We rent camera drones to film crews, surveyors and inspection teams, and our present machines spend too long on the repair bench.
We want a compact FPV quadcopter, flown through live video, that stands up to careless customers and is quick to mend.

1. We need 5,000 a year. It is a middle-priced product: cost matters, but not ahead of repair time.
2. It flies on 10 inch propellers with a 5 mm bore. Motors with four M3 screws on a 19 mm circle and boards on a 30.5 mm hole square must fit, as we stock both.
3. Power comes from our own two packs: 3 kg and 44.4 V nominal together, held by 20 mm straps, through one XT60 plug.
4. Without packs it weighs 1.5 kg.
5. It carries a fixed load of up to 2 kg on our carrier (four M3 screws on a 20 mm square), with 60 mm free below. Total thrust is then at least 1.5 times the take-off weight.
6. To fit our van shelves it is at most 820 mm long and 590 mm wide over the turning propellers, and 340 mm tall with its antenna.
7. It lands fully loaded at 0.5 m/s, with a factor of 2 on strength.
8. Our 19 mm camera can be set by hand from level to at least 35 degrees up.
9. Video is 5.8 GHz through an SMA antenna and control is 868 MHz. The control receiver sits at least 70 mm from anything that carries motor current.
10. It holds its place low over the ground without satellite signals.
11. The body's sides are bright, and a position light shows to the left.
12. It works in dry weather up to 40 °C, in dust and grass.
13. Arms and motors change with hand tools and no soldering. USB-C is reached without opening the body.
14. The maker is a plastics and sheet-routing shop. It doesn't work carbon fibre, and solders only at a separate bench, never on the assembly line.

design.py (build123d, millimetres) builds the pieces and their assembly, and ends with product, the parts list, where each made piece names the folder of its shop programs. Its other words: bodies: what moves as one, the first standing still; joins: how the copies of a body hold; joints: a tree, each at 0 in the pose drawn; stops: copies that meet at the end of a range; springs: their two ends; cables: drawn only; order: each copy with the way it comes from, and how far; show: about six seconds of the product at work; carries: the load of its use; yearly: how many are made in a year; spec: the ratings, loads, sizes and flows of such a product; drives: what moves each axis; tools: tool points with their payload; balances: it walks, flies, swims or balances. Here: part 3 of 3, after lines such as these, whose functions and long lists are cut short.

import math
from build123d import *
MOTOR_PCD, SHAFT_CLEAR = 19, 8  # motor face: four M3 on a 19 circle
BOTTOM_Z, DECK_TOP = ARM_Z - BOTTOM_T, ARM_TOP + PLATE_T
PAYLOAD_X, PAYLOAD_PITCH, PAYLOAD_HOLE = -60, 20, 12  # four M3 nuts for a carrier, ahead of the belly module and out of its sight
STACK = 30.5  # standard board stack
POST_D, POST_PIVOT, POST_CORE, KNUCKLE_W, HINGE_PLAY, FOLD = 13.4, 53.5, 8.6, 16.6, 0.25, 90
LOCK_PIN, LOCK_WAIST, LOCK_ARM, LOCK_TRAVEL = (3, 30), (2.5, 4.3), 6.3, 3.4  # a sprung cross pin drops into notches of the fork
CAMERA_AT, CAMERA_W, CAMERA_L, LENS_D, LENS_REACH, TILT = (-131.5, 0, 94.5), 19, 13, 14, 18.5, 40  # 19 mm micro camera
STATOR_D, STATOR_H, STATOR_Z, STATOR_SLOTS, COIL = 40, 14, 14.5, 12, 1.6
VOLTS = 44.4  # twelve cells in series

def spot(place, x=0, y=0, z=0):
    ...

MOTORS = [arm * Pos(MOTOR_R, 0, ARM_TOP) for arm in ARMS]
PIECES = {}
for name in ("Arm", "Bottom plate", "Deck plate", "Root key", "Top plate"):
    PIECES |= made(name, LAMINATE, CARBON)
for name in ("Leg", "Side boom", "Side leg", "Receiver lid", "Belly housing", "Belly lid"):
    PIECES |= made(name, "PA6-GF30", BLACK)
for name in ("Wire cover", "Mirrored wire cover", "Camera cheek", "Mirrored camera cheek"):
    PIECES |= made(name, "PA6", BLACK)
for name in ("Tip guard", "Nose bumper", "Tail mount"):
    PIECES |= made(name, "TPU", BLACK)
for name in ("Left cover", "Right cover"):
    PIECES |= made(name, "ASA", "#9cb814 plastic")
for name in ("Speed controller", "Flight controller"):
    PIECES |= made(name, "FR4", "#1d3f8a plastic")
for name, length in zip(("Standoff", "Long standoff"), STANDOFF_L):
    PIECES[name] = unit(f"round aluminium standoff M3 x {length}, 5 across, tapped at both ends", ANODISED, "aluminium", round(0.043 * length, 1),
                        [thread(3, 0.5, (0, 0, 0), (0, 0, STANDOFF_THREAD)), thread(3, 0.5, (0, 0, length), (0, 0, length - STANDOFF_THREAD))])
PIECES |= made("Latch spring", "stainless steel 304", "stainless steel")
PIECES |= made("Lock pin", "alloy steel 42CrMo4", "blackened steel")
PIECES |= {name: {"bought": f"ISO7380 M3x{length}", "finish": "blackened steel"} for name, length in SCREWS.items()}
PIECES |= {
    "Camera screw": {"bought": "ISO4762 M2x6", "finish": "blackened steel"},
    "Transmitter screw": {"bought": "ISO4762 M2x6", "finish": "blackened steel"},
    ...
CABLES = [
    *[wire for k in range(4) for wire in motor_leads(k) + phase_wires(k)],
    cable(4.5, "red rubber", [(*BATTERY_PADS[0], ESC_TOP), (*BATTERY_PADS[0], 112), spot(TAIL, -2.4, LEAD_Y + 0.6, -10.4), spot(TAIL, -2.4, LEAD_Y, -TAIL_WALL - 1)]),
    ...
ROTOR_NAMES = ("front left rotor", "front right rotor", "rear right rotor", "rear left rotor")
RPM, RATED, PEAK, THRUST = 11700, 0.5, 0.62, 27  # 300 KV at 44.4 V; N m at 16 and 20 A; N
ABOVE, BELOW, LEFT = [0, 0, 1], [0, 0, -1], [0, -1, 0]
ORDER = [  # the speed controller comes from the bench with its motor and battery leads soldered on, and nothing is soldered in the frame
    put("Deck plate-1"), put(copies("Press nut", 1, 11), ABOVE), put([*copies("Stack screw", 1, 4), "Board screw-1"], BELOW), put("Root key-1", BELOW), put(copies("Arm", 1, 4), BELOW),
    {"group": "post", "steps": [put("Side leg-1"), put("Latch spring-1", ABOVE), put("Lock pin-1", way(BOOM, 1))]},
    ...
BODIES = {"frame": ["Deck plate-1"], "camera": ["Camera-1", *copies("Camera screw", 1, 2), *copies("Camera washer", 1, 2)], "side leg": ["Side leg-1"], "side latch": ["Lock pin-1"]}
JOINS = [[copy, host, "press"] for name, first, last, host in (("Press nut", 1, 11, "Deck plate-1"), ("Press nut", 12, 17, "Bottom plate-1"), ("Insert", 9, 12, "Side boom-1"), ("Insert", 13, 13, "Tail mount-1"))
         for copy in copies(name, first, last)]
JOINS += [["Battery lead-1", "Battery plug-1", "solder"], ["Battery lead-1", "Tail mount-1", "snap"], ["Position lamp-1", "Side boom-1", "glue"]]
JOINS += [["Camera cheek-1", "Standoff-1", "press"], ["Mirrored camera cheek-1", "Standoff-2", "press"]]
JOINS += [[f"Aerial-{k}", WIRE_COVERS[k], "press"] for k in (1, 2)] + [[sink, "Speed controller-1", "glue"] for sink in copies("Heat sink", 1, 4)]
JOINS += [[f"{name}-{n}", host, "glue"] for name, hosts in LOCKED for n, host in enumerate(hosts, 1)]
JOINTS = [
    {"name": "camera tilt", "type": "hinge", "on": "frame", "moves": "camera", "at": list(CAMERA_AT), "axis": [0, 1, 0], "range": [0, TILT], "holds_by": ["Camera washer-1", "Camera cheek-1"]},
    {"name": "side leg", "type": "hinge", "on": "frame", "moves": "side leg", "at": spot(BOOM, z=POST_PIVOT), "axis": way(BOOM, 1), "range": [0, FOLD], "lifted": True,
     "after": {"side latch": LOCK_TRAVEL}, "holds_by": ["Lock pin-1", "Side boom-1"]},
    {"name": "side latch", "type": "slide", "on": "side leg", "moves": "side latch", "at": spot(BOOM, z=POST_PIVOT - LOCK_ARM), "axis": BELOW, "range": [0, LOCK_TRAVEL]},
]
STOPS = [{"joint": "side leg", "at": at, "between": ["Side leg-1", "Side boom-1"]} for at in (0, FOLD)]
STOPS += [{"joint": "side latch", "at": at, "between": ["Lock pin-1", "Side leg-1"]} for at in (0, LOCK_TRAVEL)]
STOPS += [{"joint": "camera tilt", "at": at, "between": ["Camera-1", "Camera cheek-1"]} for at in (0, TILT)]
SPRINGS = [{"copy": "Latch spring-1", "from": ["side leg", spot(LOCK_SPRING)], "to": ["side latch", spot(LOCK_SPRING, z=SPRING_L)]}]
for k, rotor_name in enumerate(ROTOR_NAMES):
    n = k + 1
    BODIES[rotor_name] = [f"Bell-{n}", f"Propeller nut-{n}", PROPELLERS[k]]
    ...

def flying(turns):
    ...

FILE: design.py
product = {
    "name": "FPV quadcopter, 10 inch",
    "yearly": 5000,
    "pieces": PIECES,
    "bodies": BODIES,
    "joins": JOINS,
    "joints": JOINTS,
    "stops": STOPS,
    "springs": SPRINGS,
    "drives": [{"joint": name, "by": [f"Motor base-{n}", f"Bell-{n}"], "rated": RATED, "peak": PEAK, "speed": 6 * RPM} for n, name in enumerate(ROTOR_NAMES, 1)],
    "tools": [{"on": "Bottom plate-1", "at": [PAYLOAD_X, 0, BOTTOM_Z], "payload_kg": 2}],
    "balances": True,
    "cables": CABLES,
    "order": ORDER,
    "carries": [{"on": ["Top plate-1"], "newtons": 30}],  # the two battery packs
    "show": [
        {"move": {"side latch": LOCK_TRAVEL}, "seconds": 0.2},
        {"move": {"side leg": FOLD}, "seconds": 0.6},
        {"move": {"side leg": 0, "camera tilt": TILT}, "seconds": 0.6},
        {"move": {"side latch": 0}, "seconds": 0.2},
        {"move": flying((2, 2, 2, 2)), "seconds": 0.9},
        {"move": flying((7, 7, 7, 7)), "seconds": 1.2, "steady": True},
        {"move": flying((11, 11, 13, 13)), "seconds": 1.2, "steady": True},
        {"move": flying((17, 15, 19, 17)), "seconds": 1.2, "steady": True},
    ],
    "spec": {
        "grams": 1500,
        "volts": VOLTS,
        "loads": [{"on": f"Motor base-{n}", "newtons": THRUST, "way": ABOVE, "at": spot(at, z=STATOR_Z)} for n, at in enumerate(MOTORS, 1)],
        "mates": [["Motor base-1", f"PCD {MOTOR_PCD}"], ["Bell-1", "M5"], ["Bottom plate-1", f"holes {PAYLOAD_PITCH}"], ["Flight controller-1", f"holes {STACK}"]],
    },
}
